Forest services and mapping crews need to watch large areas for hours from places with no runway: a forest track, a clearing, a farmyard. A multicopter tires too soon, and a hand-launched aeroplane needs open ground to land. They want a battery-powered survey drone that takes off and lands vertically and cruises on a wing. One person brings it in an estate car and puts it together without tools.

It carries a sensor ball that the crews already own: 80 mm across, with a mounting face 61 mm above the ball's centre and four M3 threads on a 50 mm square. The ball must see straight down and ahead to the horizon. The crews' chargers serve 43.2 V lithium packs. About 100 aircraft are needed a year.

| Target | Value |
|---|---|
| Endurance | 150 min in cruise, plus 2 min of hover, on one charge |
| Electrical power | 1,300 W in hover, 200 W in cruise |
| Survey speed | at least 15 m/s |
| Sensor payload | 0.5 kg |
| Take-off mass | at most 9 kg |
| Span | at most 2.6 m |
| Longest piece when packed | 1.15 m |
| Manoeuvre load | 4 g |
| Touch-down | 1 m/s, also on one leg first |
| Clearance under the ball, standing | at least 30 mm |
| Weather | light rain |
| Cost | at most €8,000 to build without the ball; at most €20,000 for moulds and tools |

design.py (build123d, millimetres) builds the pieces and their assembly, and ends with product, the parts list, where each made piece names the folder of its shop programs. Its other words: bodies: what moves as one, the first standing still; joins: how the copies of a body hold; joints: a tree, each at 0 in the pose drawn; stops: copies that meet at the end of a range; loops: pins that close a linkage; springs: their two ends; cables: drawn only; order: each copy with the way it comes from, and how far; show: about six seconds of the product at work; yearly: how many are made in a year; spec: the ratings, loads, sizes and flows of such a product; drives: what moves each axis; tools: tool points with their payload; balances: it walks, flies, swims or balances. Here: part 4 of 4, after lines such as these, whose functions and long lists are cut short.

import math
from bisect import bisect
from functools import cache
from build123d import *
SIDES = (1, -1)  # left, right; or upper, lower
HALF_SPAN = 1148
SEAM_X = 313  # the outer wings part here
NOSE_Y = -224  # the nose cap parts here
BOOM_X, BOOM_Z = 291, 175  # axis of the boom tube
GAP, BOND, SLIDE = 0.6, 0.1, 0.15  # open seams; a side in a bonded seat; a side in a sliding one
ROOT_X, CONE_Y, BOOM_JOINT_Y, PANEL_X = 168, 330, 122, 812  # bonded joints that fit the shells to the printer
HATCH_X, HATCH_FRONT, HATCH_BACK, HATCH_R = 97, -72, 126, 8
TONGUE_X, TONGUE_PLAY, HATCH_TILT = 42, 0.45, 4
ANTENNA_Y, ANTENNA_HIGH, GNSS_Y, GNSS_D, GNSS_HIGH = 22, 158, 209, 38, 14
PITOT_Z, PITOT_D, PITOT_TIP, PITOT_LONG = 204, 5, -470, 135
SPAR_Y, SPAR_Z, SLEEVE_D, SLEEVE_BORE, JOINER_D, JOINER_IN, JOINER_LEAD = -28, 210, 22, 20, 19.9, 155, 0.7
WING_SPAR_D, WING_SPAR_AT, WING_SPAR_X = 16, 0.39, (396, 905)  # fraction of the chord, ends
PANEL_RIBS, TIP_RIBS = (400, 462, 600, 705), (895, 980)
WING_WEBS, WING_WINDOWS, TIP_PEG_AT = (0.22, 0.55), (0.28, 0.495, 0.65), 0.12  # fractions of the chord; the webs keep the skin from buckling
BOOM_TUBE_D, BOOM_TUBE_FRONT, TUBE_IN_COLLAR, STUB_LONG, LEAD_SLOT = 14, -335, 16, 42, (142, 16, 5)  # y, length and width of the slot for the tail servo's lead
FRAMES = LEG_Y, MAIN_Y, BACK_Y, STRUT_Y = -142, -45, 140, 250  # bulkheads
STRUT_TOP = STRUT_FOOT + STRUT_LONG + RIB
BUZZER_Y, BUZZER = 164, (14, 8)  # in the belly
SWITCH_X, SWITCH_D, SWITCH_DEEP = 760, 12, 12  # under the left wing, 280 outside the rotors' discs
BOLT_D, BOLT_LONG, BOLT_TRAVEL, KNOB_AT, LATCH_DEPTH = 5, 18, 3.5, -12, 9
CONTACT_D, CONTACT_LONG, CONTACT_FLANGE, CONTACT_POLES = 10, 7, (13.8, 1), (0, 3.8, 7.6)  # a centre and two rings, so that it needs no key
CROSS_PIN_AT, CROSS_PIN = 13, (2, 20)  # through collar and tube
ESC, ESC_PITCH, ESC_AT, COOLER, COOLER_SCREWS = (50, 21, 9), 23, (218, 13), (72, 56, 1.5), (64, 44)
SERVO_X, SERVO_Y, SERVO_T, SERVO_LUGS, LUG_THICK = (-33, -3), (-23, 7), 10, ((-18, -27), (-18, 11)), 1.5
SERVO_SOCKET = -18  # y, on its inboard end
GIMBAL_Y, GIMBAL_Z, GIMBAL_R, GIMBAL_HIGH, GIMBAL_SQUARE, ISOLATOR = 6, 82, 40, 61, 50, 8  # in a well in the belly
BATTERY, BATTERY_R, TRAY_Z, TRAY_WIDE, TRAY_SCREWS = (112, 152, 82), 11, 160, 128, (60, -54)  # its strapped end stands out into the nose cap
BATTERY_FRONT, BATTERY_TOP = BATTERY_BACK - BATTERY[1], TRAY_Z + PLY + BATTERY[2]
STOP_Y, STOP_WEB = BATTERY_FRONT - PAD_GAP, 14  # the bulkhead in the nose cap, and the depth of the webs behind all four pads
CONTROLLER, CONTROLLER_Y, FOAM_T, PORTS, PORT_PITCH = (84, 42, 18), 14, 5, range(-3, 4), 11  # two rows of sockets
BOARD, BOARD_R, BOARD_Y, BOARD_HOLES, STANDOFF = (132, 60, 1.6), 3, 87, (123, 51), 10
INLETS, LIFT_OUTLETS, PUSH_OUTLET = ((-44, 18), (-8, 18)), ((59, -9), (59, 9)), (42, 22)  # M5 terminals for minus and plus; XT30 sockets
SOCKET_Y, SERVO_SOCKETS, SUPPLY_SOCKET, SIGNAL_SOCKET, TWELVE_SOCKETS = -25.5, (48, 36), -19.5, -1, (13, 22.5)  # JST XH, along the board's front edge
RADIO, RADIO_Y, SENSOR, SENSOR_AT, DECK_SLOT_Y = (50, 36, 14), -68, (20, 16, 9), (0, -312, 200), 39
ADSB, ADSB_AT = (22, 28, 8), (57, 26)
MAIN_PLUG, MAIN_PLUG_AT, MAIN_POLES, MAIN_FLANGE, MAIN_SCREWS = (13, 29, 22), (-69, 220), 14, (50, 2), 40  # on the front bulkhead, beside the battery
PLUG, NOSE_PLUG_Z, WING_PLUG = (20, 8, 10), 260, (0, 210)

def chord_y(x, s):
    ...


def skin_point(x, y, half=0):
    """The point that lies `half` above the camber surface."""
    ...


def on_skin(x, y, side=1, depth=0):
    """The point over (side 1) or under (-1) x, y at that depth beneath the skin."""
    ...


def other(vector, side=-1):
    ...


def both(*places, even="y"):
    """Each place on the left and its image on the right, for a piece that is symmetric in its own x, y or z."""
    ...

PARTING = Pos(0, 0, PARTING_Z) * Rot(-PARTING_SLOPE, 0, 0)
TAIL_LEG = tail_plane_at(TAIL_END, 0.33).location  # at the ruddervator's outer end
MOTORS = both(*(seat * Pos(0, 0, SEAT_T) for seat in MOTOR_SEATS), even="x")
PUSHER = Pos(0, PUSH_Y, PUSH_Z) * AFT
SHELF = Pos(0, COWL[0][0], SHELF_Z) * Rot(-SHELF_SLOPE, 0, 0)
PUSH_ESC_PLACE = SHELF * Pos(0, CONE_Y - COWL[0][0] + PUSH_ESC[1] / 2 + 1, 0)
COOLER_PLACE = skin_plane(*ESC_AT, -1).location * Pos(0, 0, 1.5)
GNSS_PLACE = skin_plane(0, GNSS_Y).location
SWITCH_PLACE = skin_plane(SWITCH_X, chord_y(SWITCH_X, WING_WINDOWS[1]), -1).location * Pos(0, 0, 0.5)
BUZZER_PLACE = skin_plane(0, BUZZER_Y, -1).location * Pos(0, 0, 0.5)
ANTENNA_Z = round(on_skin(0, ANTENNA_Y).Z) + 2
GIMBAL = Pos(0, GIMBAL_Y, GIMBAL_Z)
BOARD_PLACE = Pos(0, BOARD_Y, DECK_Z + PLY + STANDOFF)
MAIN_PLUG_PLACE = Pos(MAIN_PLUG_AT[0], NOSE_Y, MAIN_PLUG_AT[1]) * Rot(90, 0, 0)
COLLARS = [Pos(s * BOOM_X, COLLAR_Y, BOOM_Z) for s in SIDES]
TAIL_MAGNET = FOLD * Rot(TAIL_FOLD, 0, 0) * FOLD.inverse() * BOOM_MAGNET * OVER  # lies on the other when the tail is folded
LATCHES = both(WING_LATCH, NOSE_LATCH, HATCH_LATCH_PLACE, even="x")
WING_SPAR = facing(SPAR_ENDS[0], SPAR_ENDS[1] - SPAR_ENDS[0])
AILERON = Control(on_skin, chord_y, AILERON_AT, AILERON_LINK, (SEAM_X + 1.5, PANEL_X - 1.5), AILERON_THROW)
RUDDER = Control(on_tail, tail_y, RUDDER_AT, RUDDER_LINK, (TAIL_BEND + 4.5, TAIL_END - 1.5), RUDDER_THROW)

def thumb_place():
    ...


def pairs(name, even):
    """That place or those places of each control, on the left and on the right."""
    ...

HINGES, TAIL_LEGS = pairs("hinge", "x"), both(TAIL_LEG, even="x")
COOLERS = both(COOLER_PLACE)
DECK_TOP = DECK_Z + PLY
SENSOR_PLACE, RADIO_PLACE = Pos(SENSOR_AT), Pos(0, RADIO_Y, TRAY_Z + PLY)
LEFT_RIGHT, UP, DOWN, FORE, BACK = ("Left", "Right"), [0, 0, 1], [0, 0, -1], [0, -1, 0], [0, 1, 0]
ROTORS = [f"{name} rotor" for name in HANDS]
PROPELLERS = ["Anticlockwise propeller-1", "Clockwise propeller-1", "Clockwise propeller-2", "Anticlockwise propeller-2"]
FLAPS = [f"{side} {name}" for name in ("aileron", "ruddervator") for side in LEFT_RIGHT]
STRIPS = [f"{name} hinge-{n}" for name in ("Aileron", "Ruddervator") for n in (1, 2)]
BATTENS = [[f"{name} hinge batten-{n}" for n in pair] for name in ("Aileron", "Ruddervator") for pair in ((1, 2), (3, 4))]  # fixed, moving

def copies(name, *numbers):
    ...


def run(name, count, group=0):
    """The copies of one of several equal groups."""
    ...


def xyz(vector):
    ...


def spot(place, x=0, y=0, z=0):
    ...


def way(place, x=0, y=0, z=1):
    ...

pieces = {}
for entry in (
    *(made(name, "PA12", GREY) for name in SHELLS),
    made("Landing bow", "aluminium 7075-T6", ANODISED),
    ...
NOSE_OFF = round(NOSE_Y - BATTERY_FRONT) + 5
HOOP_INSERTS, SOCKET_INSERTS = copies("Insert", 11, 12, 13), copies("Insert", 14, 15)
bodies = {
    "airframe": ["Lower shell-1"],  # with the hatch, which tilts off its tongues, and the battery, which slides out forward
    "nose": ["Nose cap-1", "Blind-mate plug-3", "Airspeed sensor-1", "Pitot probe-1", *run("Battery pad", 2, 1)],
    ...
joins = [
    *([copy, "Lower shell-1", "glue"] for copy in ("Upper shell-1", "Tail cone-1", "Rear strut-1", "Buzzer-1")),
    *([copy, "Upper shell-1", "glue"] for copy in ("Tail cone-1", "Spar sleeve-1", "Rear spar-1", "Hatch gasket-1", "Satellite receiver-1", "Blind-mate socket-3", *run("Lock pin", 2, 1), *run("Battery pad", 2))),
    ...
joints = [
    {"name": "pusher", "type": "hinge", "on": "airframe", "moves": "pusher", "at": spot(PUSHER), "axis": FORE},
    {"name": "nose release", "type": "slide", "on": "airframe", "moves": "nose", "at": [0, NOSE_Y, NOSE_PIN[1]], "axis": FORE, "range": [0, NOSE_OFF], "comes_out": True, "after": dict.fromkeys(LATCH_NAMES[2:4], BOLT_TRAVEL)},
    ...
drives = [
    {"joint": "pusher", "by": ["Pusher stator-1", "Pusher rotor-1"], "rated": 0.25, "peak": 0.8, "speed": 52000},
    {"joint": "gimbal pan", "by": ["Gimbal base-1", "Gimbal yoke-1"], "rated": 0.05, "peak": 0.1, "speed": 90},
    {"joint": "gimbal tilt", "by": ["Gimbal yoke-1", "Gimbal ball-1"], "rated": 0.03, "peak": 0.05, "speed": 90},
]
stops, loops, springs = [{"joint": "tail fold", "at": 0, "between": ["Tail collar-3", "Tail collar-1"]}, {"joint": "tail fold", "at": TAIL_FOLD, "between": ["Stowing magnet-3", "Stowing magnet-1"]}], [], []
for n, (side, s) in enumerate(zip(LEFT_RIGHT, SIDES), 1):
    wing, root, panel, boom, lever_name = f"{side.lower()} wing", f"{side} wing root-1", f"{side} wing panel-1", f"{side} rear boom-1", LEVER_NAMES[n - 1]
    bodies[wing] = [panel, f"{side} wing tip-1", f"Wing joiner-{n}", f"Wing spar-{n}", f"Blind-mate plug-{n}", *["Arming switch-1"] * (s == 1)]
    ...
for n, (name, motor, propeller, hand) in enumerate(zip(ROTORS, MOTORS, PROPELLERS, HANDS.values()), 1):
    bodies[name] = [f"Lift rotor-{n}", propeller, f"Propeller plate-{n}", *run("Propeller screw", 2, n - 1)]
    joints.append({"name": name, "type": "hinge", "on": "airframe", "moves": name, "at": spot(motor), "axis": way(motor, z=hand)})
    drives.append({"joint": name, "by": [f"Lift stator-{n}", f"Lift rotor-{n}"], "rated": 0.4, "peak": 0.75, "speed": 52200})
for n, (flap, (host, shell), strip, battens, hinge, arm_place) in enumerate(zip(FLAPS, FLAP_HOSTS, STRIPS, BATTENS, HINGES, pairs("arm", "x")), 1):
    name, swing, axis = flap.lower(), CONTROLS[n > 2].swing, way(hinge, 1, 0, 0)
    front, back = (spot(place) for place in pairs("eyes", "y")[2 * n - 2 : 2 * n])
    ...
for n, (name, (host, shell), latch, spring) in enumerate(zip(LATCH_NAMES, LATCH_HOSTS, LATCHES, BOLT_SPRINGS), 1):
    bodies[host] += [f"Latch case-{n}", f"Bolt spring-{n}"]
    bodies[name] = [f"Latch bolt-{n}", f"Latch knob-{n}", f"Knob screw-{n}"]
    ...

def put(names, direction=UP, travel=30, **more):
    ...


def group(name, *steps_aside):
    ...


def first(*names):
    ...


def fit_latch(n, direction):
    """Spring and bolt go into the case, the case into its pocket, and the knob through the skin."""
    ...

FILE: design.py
def fit_control(n):
    """The tape is bonded on its battens, then under the flap's lip, then under the shell's, where the raised flap lets clamps in; then servo, cover and linkage."""
    hinge, below, outboard = HINGES[n - 1], way(pairs("cover_screws", "y")[2 * n - 1]), way(pairs("balls", "y")[2 * n - 1])
    under, along = Vector(way(hinge, z=-1)), way(pairs("rod", "y")[n - 1])
    aft = (Vector(BACK) - under * under.Y).normalized()
    return [
        group(f"tape {n}", first(STRIPS[n - 1]), put(BATTENS[n - 1], under)),
        group(f"flap {n}", first(f"{FLAPS[n - 1]}-1"), {"put": [f"@tape {n}"], "path": [xyz(under), xyz(aft * -30)]}, put(f"Control horn-{n}", under)),
        {"put": [f"@flap {n}"], "path": [xyz(under), xyz(aft * 40)]},
        put([f"Servo-{n}", f"Servo arm-{n}"], below),
        put(run("Servo screw", 2, n - 1), below),
        put(f"Servo cover-{n}", below),
        put(run("Cover screw", 2, n - 1), below),
        group(f"link {n}", first(f"Pushrod-{n}"), *(put(names, [s * v for v in along]) for k, s in ((2 * n - 1, -1), (2 * n, 1)) for names in (f"Rod nut-{k}", [f"Link eye-{k}", f"Link ball-{k}"]))),
        put(f"@link {n}", outboard, 10),
        put(run("Ball screw", 2, n - 1), outboard, 10),
    ]


def fit_side(n, side, s):
    """Wing root and boom with their drives."""
    out, cooling = [s, 0, 0], way(COOLERS[n - 1])
    return [
        put(f"{side} wing root-1", out, 170),
        put(f"Motor seat-{n}", way(MOTORS[n - 1])),
        put(f"Boom tube-{n}", BACK, 470),
        group(f"boom {n}", first(f"{side} rear boom-1"), put(f"Motor seat-{n + 2}", way(MOTORS[n + 1]))),
        put(f"@boom {n}", BACK, 400),
        put(f"Stowing magnet-{n}", DOWN),
        group(f"collar {n}", first(f"Tail collar-{n}"), put(f"Collar pin-{n}", out), put(f"Boom contact-{n}", FORE)),
        put(f"@collar {n}", BACK),
        put(f"Cross pin-{n}", out),
        put(f"Blind-mate socket-{n}", out),
        group(f"cooler {n}", first(f"Cooling plate-{n}"), put(run("Lift controller", 2, n - 1), [-v for v in cooling])),
        put(f"@cooler {n}", cooling),
        put(run("Cooler screw", 4, n - 1), cooling),
        *(step for k in (n, n + 2) for step in (
            put([f"Lift stator-{k}", f"Lift rotor-{k}"], way(MOTORS[k - 1])),
            put(run("Motor screw", 4, k - 1), way(MOTORS[k - 1], z=-1)),
        )),
    ]


def build_wing(n, side, s):
    inboard, along = [-s, 0, 0], way(both(WING_SPAR)[n - 1])
    return group(
        f"wing {n}",
        first(f"{side} wing panel-1"),
        put(f"Wing spar-{n}", along, 440),
        put(f"{side} wing tip-1", along, 200),
        *[put("Arming switch-1", way(SWITCH_PLACE))] * (s == 1),
        put([f"Wing joiner-{n}", f"Blind-mate plug-{n}"], inboard, 170),
        *fit_latch(n, inboard),
        put(f"Lock pin-{n}", inboard, aside=drawn_back(n)),
        *fit_control(n),
    )


def drawn_back(*numbers):
    """The bolts of these latches give way as a pin goes in."""
    return {f"{name}-{n}": way(LATCHES[n - 1], 0, -BOLT_TRAVEL, 0) for n in numbers for name in ("Latch bolt", "Latch knob", "Knob screw")}


# Long tubes go in dry, and epoxy is then injected at each port until it shows beside the boss or fills the port.
# Joiners and lock pins are bonded with the wing or nose in place, and latches with their bolts home. The booms' collars are bonded on one ground rod through both
# hinge holes, the tail's with the tail pinned on and latched; each tube is then drilled through its collar for the cross pin.
# Leads are drawn through roots, booms, wings and tail with a wire, from an open end or a servo bay; the tail servo's goes into the boom tube before the rear boom goes on.
SHELF_UP = way(SHELF)
order = [
    first("Lower shell-1"),
    put(run("Bow insert", 4), DOWN),
    put(run("Insert", 6), UP, 50),
    put(copies("Insert", 7, 8, 9, 10), DOWN, 60),
    group("deck", first("Avionics deck-1"), put(run("Standoff", 4)), put(run("Standoff screw", 4), DOWN)),
    put("@deck"),
    put(copies("Floor screw", 3, 4, 5, 6)),
    put("Battery tray-1", FORE, 200),
    put([*run("Floor screw", 2), "Radio-1"]),
    put("Upper shell-1", way(PARTING), 60),
    put(["Spar sleeve-1", "Rear spar-1"], [1, 0, 0], 500),
    put("Tail cone-1", BACK),
    put(HOOP_INSERTS, BACK, 40),
    put([*SOCKET_INSERTS, *run("Battery pad", 2)], FORE, 100),
    put("Main socket-1", FORE),
    put(run("Socket screw", 2), FORE),
    *(step for n, (side, s) in enumerate(zip(LEFT_RIGHT, SIDES), 1) for step in fit_side(n, side, s)),
    put("Blind-mate socket-3", FORE),
    put("Landing bow-1", DOWN),
    put(run("Bow screw", 4), DOWN),
    put("Rear strut-1", DOWN, 50),
    put("Strut foot-1", DOWN),
    group("pusher motor", first("Firewall-1"), put(["Pusher stator-1", "Pusher rotor-1"], BACK), put(run("Firewall screw", 4), FORE)),
    put("@pusher motor", BACK, 50),
    put(run("Hoop screw", 3), BACK, 60),
    put("Pusher controller-1", SHELF_UP),
    put(run("Controller screw", 4), SHELF_UP),
    put("Cowl-1", SHELF_UP, 60),
    put(run("Cowl screw", 6), SHELF_UP),
    {"put": ["Power board-1"], "path": [[0, 0, 24], [0, -15, 0], [0, 0, 100]]},  # in under the hatch's hooks
    put(["Damping pad-1", "ADS-B receiver-1"], UP, 120),
    put([*run("Board screw", 4), "Flight controller-1"], UP, 120),
    put("Buzzer-1", way(BUZZER_PLACE)),
    put("Satellite receiver-1", way(GNSS_PLACE)),
    group(
        "tail",
        first("Left tail-1"),
        put(run("Apex dowel", 2), [-1, 0, 0]),
        put("Right tail-1", [-1, 0, 0]),
        put(run("Tail stub", 2), FORE),
        *(step for n, s in zip((3, 4), SIDES) for step in (
            group(f"collar {n}", first(f"Tail collar-{n}"), put(f"Tail contact-{n - 2}", BACK)),
            put(f"@collar {n}", FORE),
            put(f"Cross pin-{n}", [s, 0, 0]),
        )),
        put(run("Stowing magnet", 2, 1), way(TAIL_MAGNET, z=-1)),
        *fit_control(3),
        *fit_control(4),
    ),
    put("@tail", BACK),
    put(run("Hinge pin", 2), [-1, 0, 0], 12),
    put(run("Hinge clip", 2), FORE, 8),
    put(run("Lever spring", 2)),
    group("lever 1", first("Tail lever-1"), put("Thumb cap-1", way(thumb_place(), 0, 1, 0))),
    group("lever 2", first("Tail lever-2"), put("Thumb cap-2", way(thumb_place(), 0, 1, 0))),
    put("@lever 1"),
    put("@lever 2"),
    put("Collar pin-3", [1, 0, 0], 12),
    put("Collar pin-4", [-1, 0, 0], 12),
    *(step for n, (side, s) in enumerate(zip(LEFT_RIGHT, SIDES), 1) for step in (build_wing(n, side, s), put(f"@wing {n}", [s, 0, 0], JOINER_IN + 10))),
    group("gimbal", first("Gimbal base-1", "Gimbal yoke-1", "Gimbal ball-1", "Gimbal windows-1"), put(run("Isolator", 4)), put("Gimbal plate-1"), put(run("Isolator screw", 4))),
    put("@gimbal", DOWN, 70),
    put(run("Gimbal screw", 4), DOWN, 70),
    put("Battery-1", FORE, 200),
    {"put": ["Battery strap-1"], "in_place": "threaded"},
    put("Battery plug-1", FORE, 12),
    group(
        "nose",
        first("Nose cap-1"),
        put(["Airspeed sensor-1", "Blind-mate plug-3", *run("Battery pad", 2, 1)], BACK, 110),
        *fit_latch(3, BACK),
        *fit_latch(4, BACK),
        put(run("Lock pin", 2, 1), BACK, aside=drawn_back(3, 4)),
        put("Pitot probe-1", FORE),
        put(["Pitot cover-1", "Streamer-1"], FORE, 70),
    ),
    put("@nose", FORE, NOSE_OFF),
    put("Hatch gasket-1"),
    group("hatch", first("Hatch-1"), *(step for n in (5, 6) for step in fit_latch(n, way(LATCHES[n - 1], 0, 1, 0))), put("Whip antenna-1"), put("Antenna nut-1", DOWN)),
    {"put": ["@hatch"], "turn": {"at": xyz(on_skin(0, HATCH_FRONT)), "axis": [1, 0, 0], "angle": HATCH_TILT}, "path": [[0, 6, 0], [0, 0, 60]]},  # the hooks' ramps push both bolts back
    *(step for n, (motor, propeller) in enumerate(zip(MOTORS, PROPELLERS), 1) for step in (put(propeller, way(motor)), put(f"Propeller plate-{n}", way(motor)), put(run("Propeller screw", 2, n - 1), way(motor)))),
    *(put(copy, BACK) for copy in bodies["pusher"][1:]),
]


def lead(d, colour, *points, body="airframe", side=1):
    """A cable through the points, on the left or, for side -1, mirrored."""
    points = [other(point, side) for point in points]
    headings = [(points[min(k + 1, len(points) - 1)] - points[max(k - 1, 0)]).normalized() for k in range(len(points))]
    return {"d": d, "finish": f"{colour} rubber", "through": [[body, xyz(point), xyz(heading)] for point, heading in zip(points, headings)]}


def pad(at, high):
    """On a terminal or socket of that height on the power board."""
    return spot(BOARD_PLACE, *at, BOARD[2] + high)


def outlet(at):
    return pad(at, 8)


def edge_socket(x):
    return pad((x, SOCKET_Y), 5)


def port(k, row):
    """A socket on top of the flight controller, in its front (-1) or back (1) row."""
    return k * PORT_PITCH, CONTROLLER_Y + row * (CONTROLLER[1] / 2 - 6), DECK_TOP + FOAM_T + CONTROLLER[2] - 4


def radio(x):
    """A socket on top of the radio."""
    return spot(RADIO_PLACE, x, RADIO[1] / 2 - 6, RADIO[2])


def terminal(end, row, across=0):
    """On the inner (1) or outer (-1) end of the front (-1) or rear (1) lift controller."""
    return spot(COOLER_PLACE, end * (ESC[0] / 2 - 6), row * ESC_PITCH / 2 + across, -ESC[2])


def main_pole(s, end):
    """The upper (1) or lower (-1) pole, on the battery's plug (1) or behind the socket (-1)."""
    return spot(MAIN_PLUG_PLACE, 0, s * MAIN_POLES / 2, MAIN_FLANGE[1] + end * MAIN_PLUG[2])


def window(x, k, up=0):
    """In a window of the wing's rib at x."""
    return skin_point(x, chord_y(x, WING_WINDOWS[k]), up)


def servo_socket(control, out):
    return spot(control.servo, SERVO_X[0] + 4 - out, SERVO_SOCKET)


# Rails and what hangs on them
#   43.2 V, 30 A in hover, 108 A for seconds with all five motors at full power: battery with its fuse, 10 AWG leads, QS8-S plug (the hard disconnect, under the nose cap),
#     M5 terminals and shunts on the power board; four lift controllers (22 A) and the pusher's (20 A), each on an XT30 and two-core 16 AWG;
#     three phases (and Hall wires on the lift motors) to each motor
#   7.4 V 5 A, twice, power board: one rail for each side's two servos (2 A each at stall), each servo on its own 3 A socket, through the wing's plug or the collar's contact;
#     only their signals come from the flight controller
#   12 V 3 A, power board: radio, and gimbal with its own motor drivers and encoders; video and commands pass between these two on Ethernet
#   5 V 2 A on two pins, power board: flight controller, and from it satellite receiver, ADS-B receiver, buzzer, airspeed sensor (through the nose's plug)
#     and arming switch (through the left wing's plug)
#   the arming switch and the remote stop hold all five throttle signals at zero
TWIN, PHASES, SIGNAL, BUNDLE, MAIN, CORE = 4.5, 4.5, 2, 3.5, 5.5, 3  # diameters
WING_PLUG_IN, WING_PLUG_OUT = (SEAM_X + GAP / 2 + s * PLUG[2] for s in (-1, 1))
cables = [
    lead(MAIN, "red", (-BATTERY[0] / 2, -256, 175), (-63, -272, 182), (-65, -281, 202), (-67, -271, 221), main_pole(1, 1)),
    lead(MAIN, "black", (-BATTERY[0] / 2, -254, 182), (-62, -266, 187), (-67, -270, 199), (-69, -263, 210), main_pole(-1, 1)),
    lead(MAIN, "red", main_pole(1, -1), (-70, LEG_Y, 227), (-60, MAIN_Y, 229), (-52, 10, 236), (-36, 60, 235), (-14, 90, 218), pad(INLETS[1], 7)),
    lead(MAIN, "black", main_pole(-1, -1), (-72, LEG_Y, 215), (-68, MAIN_Y, 225), (-60, 10, 233), (-48, 62, 234), (-44, 90, 217), pad(INLETS[0], 7)),
    lead(BUNDLE, "grey", edge_socket(SUPPLY_SOCKET), (-20, 58, 215), (-21, 45, 223), (-22, 31, 216), port(-2, 1)),
    lead(BUNDLE, "grey", edge_socket(SIGNAL_SOCKET), (-1, 58, 215), (0, 45, 223), (0, 31, 216), port(0, 1)),
    # The pusher's supply runs along the belly, away from the compass, and is bedded in silicone on both rear frames
    lead(TWIN, "red", outlet(PUSH_OUTLET), (50, 110, 217), (66, 113, 221), (80, 118, 208), (80, 126, 165), (70, BACK_Y, 141), (50, 195, 127), (38, STRUT_Y, STRUT_TOP + 2.5), (-1, CONE_Y, 180), (-4, 385, 178), (-4, 411, 184), (-4, 421, 202), (-4, 408, 218), spot(PUSH_ESC_PLACE, -4, 23, 4)),
    lead(SIGNAL, "white", port(-1, 1), (-11, 36, 224), (-8, 70, 236), (-8, BACK_Y, 220), (-8, STRUT_Y, 194), (-9, CONE_Y, 186), (-10, 385, 184), (-10, 407, 190), (-10, 413, 203), (-9, 404, 214), spot(PUSH_ESC_PLACE, -9, 23, 4)),
    *(lead(CORE, "black", spot(PUSH_ESC_PLACE, x + 4, 23, 5), (x + 5, 400, 212), (x + 5, 414, 204), (x + 3, 427, 194.5), (x, 440, 191), (x, 446.5, 194.5), spot(PUSHER, x, 17.3, 4)) for x in (-3.2, 0, 3.2)),
    lead(BUNDLE, "black", spot(GNSS_PLACE, z=0.8 - GNSS_HIGH), spot(GNSS_PLACE, z=-24), (0, 185, 212), (2, BACK_Y, 226), (8, 60, 234), (10, 35, 226), port(1, 1)),
    *(lead(BUNDLE, "red", edge_socket(x), (x, 59, 212), ((x + down) / 2, 49, 217), (down, DECK_SLOT_Y + 1, 209), (down, DECK_SLOT_Y, 184), *rest) for x, down, rest in (
        (TWELVE_SOCKETS[1], 21, ((16, 26, 172), (9, -12, 172), (8, -28, 186), (8, -42, 193.5), (8, -53, 188), radio(8))),
        (TWELVE_SOCKETS[0], 14, ((9, 27, 170), (4, 15, 163), spot(GIMBAL, 2, 5, GIMBAL_HIGH))),
    )),
    lead(BUNDLE, "grey", spot(GIMBAL, -4, -5, GIMBAL_HIGH), (-5, -1, 162), (-7, -14, 173), (-8, -28, 186), (-8, -42, 193.5), (-8, -53, 188), radio(-8)),
    lead(BUNDLE, "grey", radio(0), (0, -55, 212), (-3, -32, 228), (-9, -8, 227), port(-1, -1)),
    lead(SIGNAL, "black", radio(18), (20, -55, 215), (24, -35, 245), (36, 5, 252), (28, 42, 250), (8, 36, 251), (1, 24, 256), (0, ANTENNA_Y, ANTENNA_Z - 13)),  # coax, with a loop to open the hatch
    lead(SIGNAL, "white", spot(BUZZER_PLACE, z=-BUZZER[1]), (1, 161, 135), (8, 157, 195), (12, BACK_Y, 226), (17, 70, 238), (15, 20, 236), (11, 2, 226), port(1, -1)),
    lead(SIGNAL, "white", (*ADSB_AT, DECK_TOP + ADSB[2]), (53, 23, 210), (42, 21, 217), (26, 26, 216), port(2, 1)),
    lead(SIGNAL, "white", (0, NOSE_Y + PLUG[2] - GAP / 2, NOSE_PLUG_Z), (0, -195, NOSE_PLUG_Z), (0, LEG_Y, NOSE_PLUG_Z), (-12, MAIN_Y, 244), (-21, -8, 230), port(-2, -1)),
    lead(SIGNAL, "white", (0, NOSE_Y - PLUG[2] - GAP / 2, NOSE_PLUG_Z), (0, -262, 257), (0, STOP_Y, BATTERY_TOP + 2.5), (0, -311, 236), spot(SENSOR_PLACE, 0, 0, SENSOR[2]), body="nose"),
    *(lead(3, "white", (x / 2, PITOT_TIP + PITOT_LONG, PITOT_Z), (x * 0.75, -327, PITOT_Z), spot(SENSOR_PLACE, x, -SENSOR[1] / 2, 4), body="nose") for x in (-3, 3)),  # pitot and static hoses
    lead(SIGNAL, "white", port(2, -1), (27, -5, 224), (70, -8, 229), (130, -4, 217), (ROOT_X, -3, 212), (230, -8, 214), (280, -5, 212), (WING_PLUG_IN, WING_PLUG[0] - 3, WING_PLUG[1])),
    lead(SIGNAL, "white", (WING_PLUG_OUT, WING_PLUG[0] - 3, WING_PLUG[1]), (345, 0, 212), *(window(x, 1, 3.5) for x in PANEL_RIBS[:2]), *(spot(AILERON.servo, x, -21, 8.5) for x in (-33, 8)), *(window(x, 1, 2) for x in PANEL_RIBS[2:]), spot(SWITCH_PLACE, SWITCH_D / 2, 0, 3 - SWITCH_DEEP), body="left wing"),
]

for side, wing in zip(SIDES, ("left wing", "right wing")):
    cables += [
        lead(TWIN, "red", outlet(LIFT_OUTLETS[0]), (63, 70, 218), (80, 46, 224), (115, 16, 216), (ROOT_X, 3, 209), (186, 2, 206), terminal(1, -1), side=side),
        lead(TWIN, "red", outlet(LIFT_OUTLETS[1]), (65, 87, 218), (90, 56, 223), (125, 32, 214), (ROOT_X, 25, 207), (186, 25, 205), terminal(1, 1), side=side),
        lead(SIGNAL, "white", port(3, -1), (38, -2, 219), (70, -3, 223), (130, -3, 209), (ROOT_X, -3, 203), (188, -4, 203), terminal(1, -1, -6), side=side),
        lead(SIGNAL, "white", port(3, 1), (38, 29, 219), (70, 30, 218), (130, 31, 207), (ROOT_X, 31, 203), (188, 31, 203), terminal(1, 1, 6), side=side),
        lead(PHASES, "black", terminal(-1, -1), (246, 1, 207), (260, 1, 208), (277, -3, 204), (288, -16, 194), (BOOM_X, -40, 191), (BOOM_X, -240, 191), spot(MOTORS[0], 0, 40, 3.5), spot(MOTORS[0], 0, 20, 3), side=side),
        lead(PHASES, "black", terminal(-1, 1), (246, 24, 207), (260, 25, 208), (277, 28, 204), (291, 40, 194), (297, 70, 191), (293, BOOM_JOINT_Y, 195), (BOOM_X, 240, 191), spot(MOTORS[2], 0, -40, 3.5), spot(MOTORS[2], 0, -20, 3), side=side),
        lead(SIGNAL, "orange", edge_socket(SERVO_SOCKETS[1]), (39, 58, 215), (56, 42, 223), (90, 16, 227), (130, 5, 219), (ROOT_X, 4, 213.5), (230, 0, 214), (280, 2, 212), (WING_PLUG_IN, WING_PLUG[0] + 3, WING_PLUG[1]), side=side),
        lead(SIGNAL, "orange", (WING_PLUG_OUT, WING_PLUG[0] + 3, WING_PLUG[1]), (345, 6, 210), *(window(x, 1) for x in PANEL_RIBS[:2]), servo_socket(AILERON, 16), servo_socket(AILERON, 0), body=wing, side=side),
        lead(SIGNAL, "orange", edge_socket(SERVO_SOCKETS[0]), (52, 62, 212), (72, 66, 213), (130, 82, 202), (ROOT_X, 85, 198), (225, 76, 201), (268, 68, 202), (284, 73, 196), (289, 92, 190), (290, BOOM_JOINT_Y, 189.5), (BOOM_X, LEAD_SLOT[0], 181.5), (BOOM_X, 162, 177), (BOOM_X, 200, 178), spot(COLLARS[0], 0, -CROSS_PIN_AT - 10, 3), spot(COLLARS[0], 0, -CONTACT_LONG, 3), side=side),
        lead(SIGNAL, "orange", spot(COLLARS[0], 0, CONTACT_LONG, 3), spot(COLLARS[0], 0, CROSS_PIN_AT + 6, 3), (BOOM_X, 560, BOOM_Z), (BOOM_X, 580, 169), spot(TAIL_LEG, 10, -6), spot(TAIL_LEG, 0, -3), spot(TAIL_LEG, -14, -6), *(spot(RUDDER.servo, x, y, 2.5) for x, y in ((10, -35), (-30, -36), (-45, -28))), servo_socket(RUDDER, 9), servo_socket(RUDDER, 0), body="tail", side=side),
    ]

product = {
    "name": "VTOL fixed-wing survey drone",
    "yearly": 100,
    "pieces": pieces,
    "bodies": bodies,
    "joins": joins,
    "joints": joints,
    "stops": stops,
    "loops": loops,
    "springs": springs,
    "drives": drives,
    "tools": [{"on": "Gimbal base-1", "at": spot(GIMBAL), "payload_kg": 0.5}],
    "balances": True,
    "cables": cables,
    "order": order,
    "show": [
        {"move": {**dict.fromkeys(ROTORS, 1440), "gimbal tilt": -90, "tail fold": 0, "left wing release": 0, "right wing release": 0}, "seconds": 1.5, "steady": True},
        {"move": {**dict.fromkeys(ROTORS, 2520), "pusher": 1080, "gimbal tilt": -40, "gimbal pan": 90}, "seconds": 1.2, "steady": True},
        {"move": {"pusher": 2160, "left aileron servo": AILERON.swing, "right aileron servo": -AILERON.swing, "left ruddervator servo": RUDDER.swing, "right ruddervator servo": RUDDER.swing, "gimbal pan": -90}, "seconds": 1.2, "steady": True},
        {"move": {"pusher": 3240, "left aileron servo": -AILERON.swing, "right aileron servo": AILERON.swing, "right ruddervator servo": -RUDDER.swing, "gimbal pan": 0}, "seconds": 1.2, "steady": True},
        {"move": {**dict.fromkeys(ROTORS, 3600), **{f"{flap.lower()} servo": 0 for flap in FLAPS}, "pusher": 3600, "gimbal tilt": 0}, "seconds": 1.2, "steady": True},
    ],
    "spec": {
        "size": [2 * HALF_SPAN, None, None],
        "grams": 7800,
        "volts": 43.2,
        "watts": 1300,  # in hover; 200 in cruise, for 150 minutes
        "loads": [
            {"on": "Left wing panel-1", "newtons": 92, "way": UP, "at": xyz(skin_point(PANEL_RIBS[-1], chord_y(PANEL_RIBS[-1], WING_SPAR_AT)))},  # its share of the lift at 4 g, which the other wing balances through the sleeve; given for one wing
            *({"on": f"Motor seat-{n}", "newtons": 37, "way": way(MOTORS[n - 1]), "at": spot(MOTORS[n - 1])} for n in (1, 3)),  # full thrust, at 8700 rpm
            {"on": "Firewall-1", "newtons": 30, "way": FORE, "at": spot(PUSHER)},
        ],
    },
}
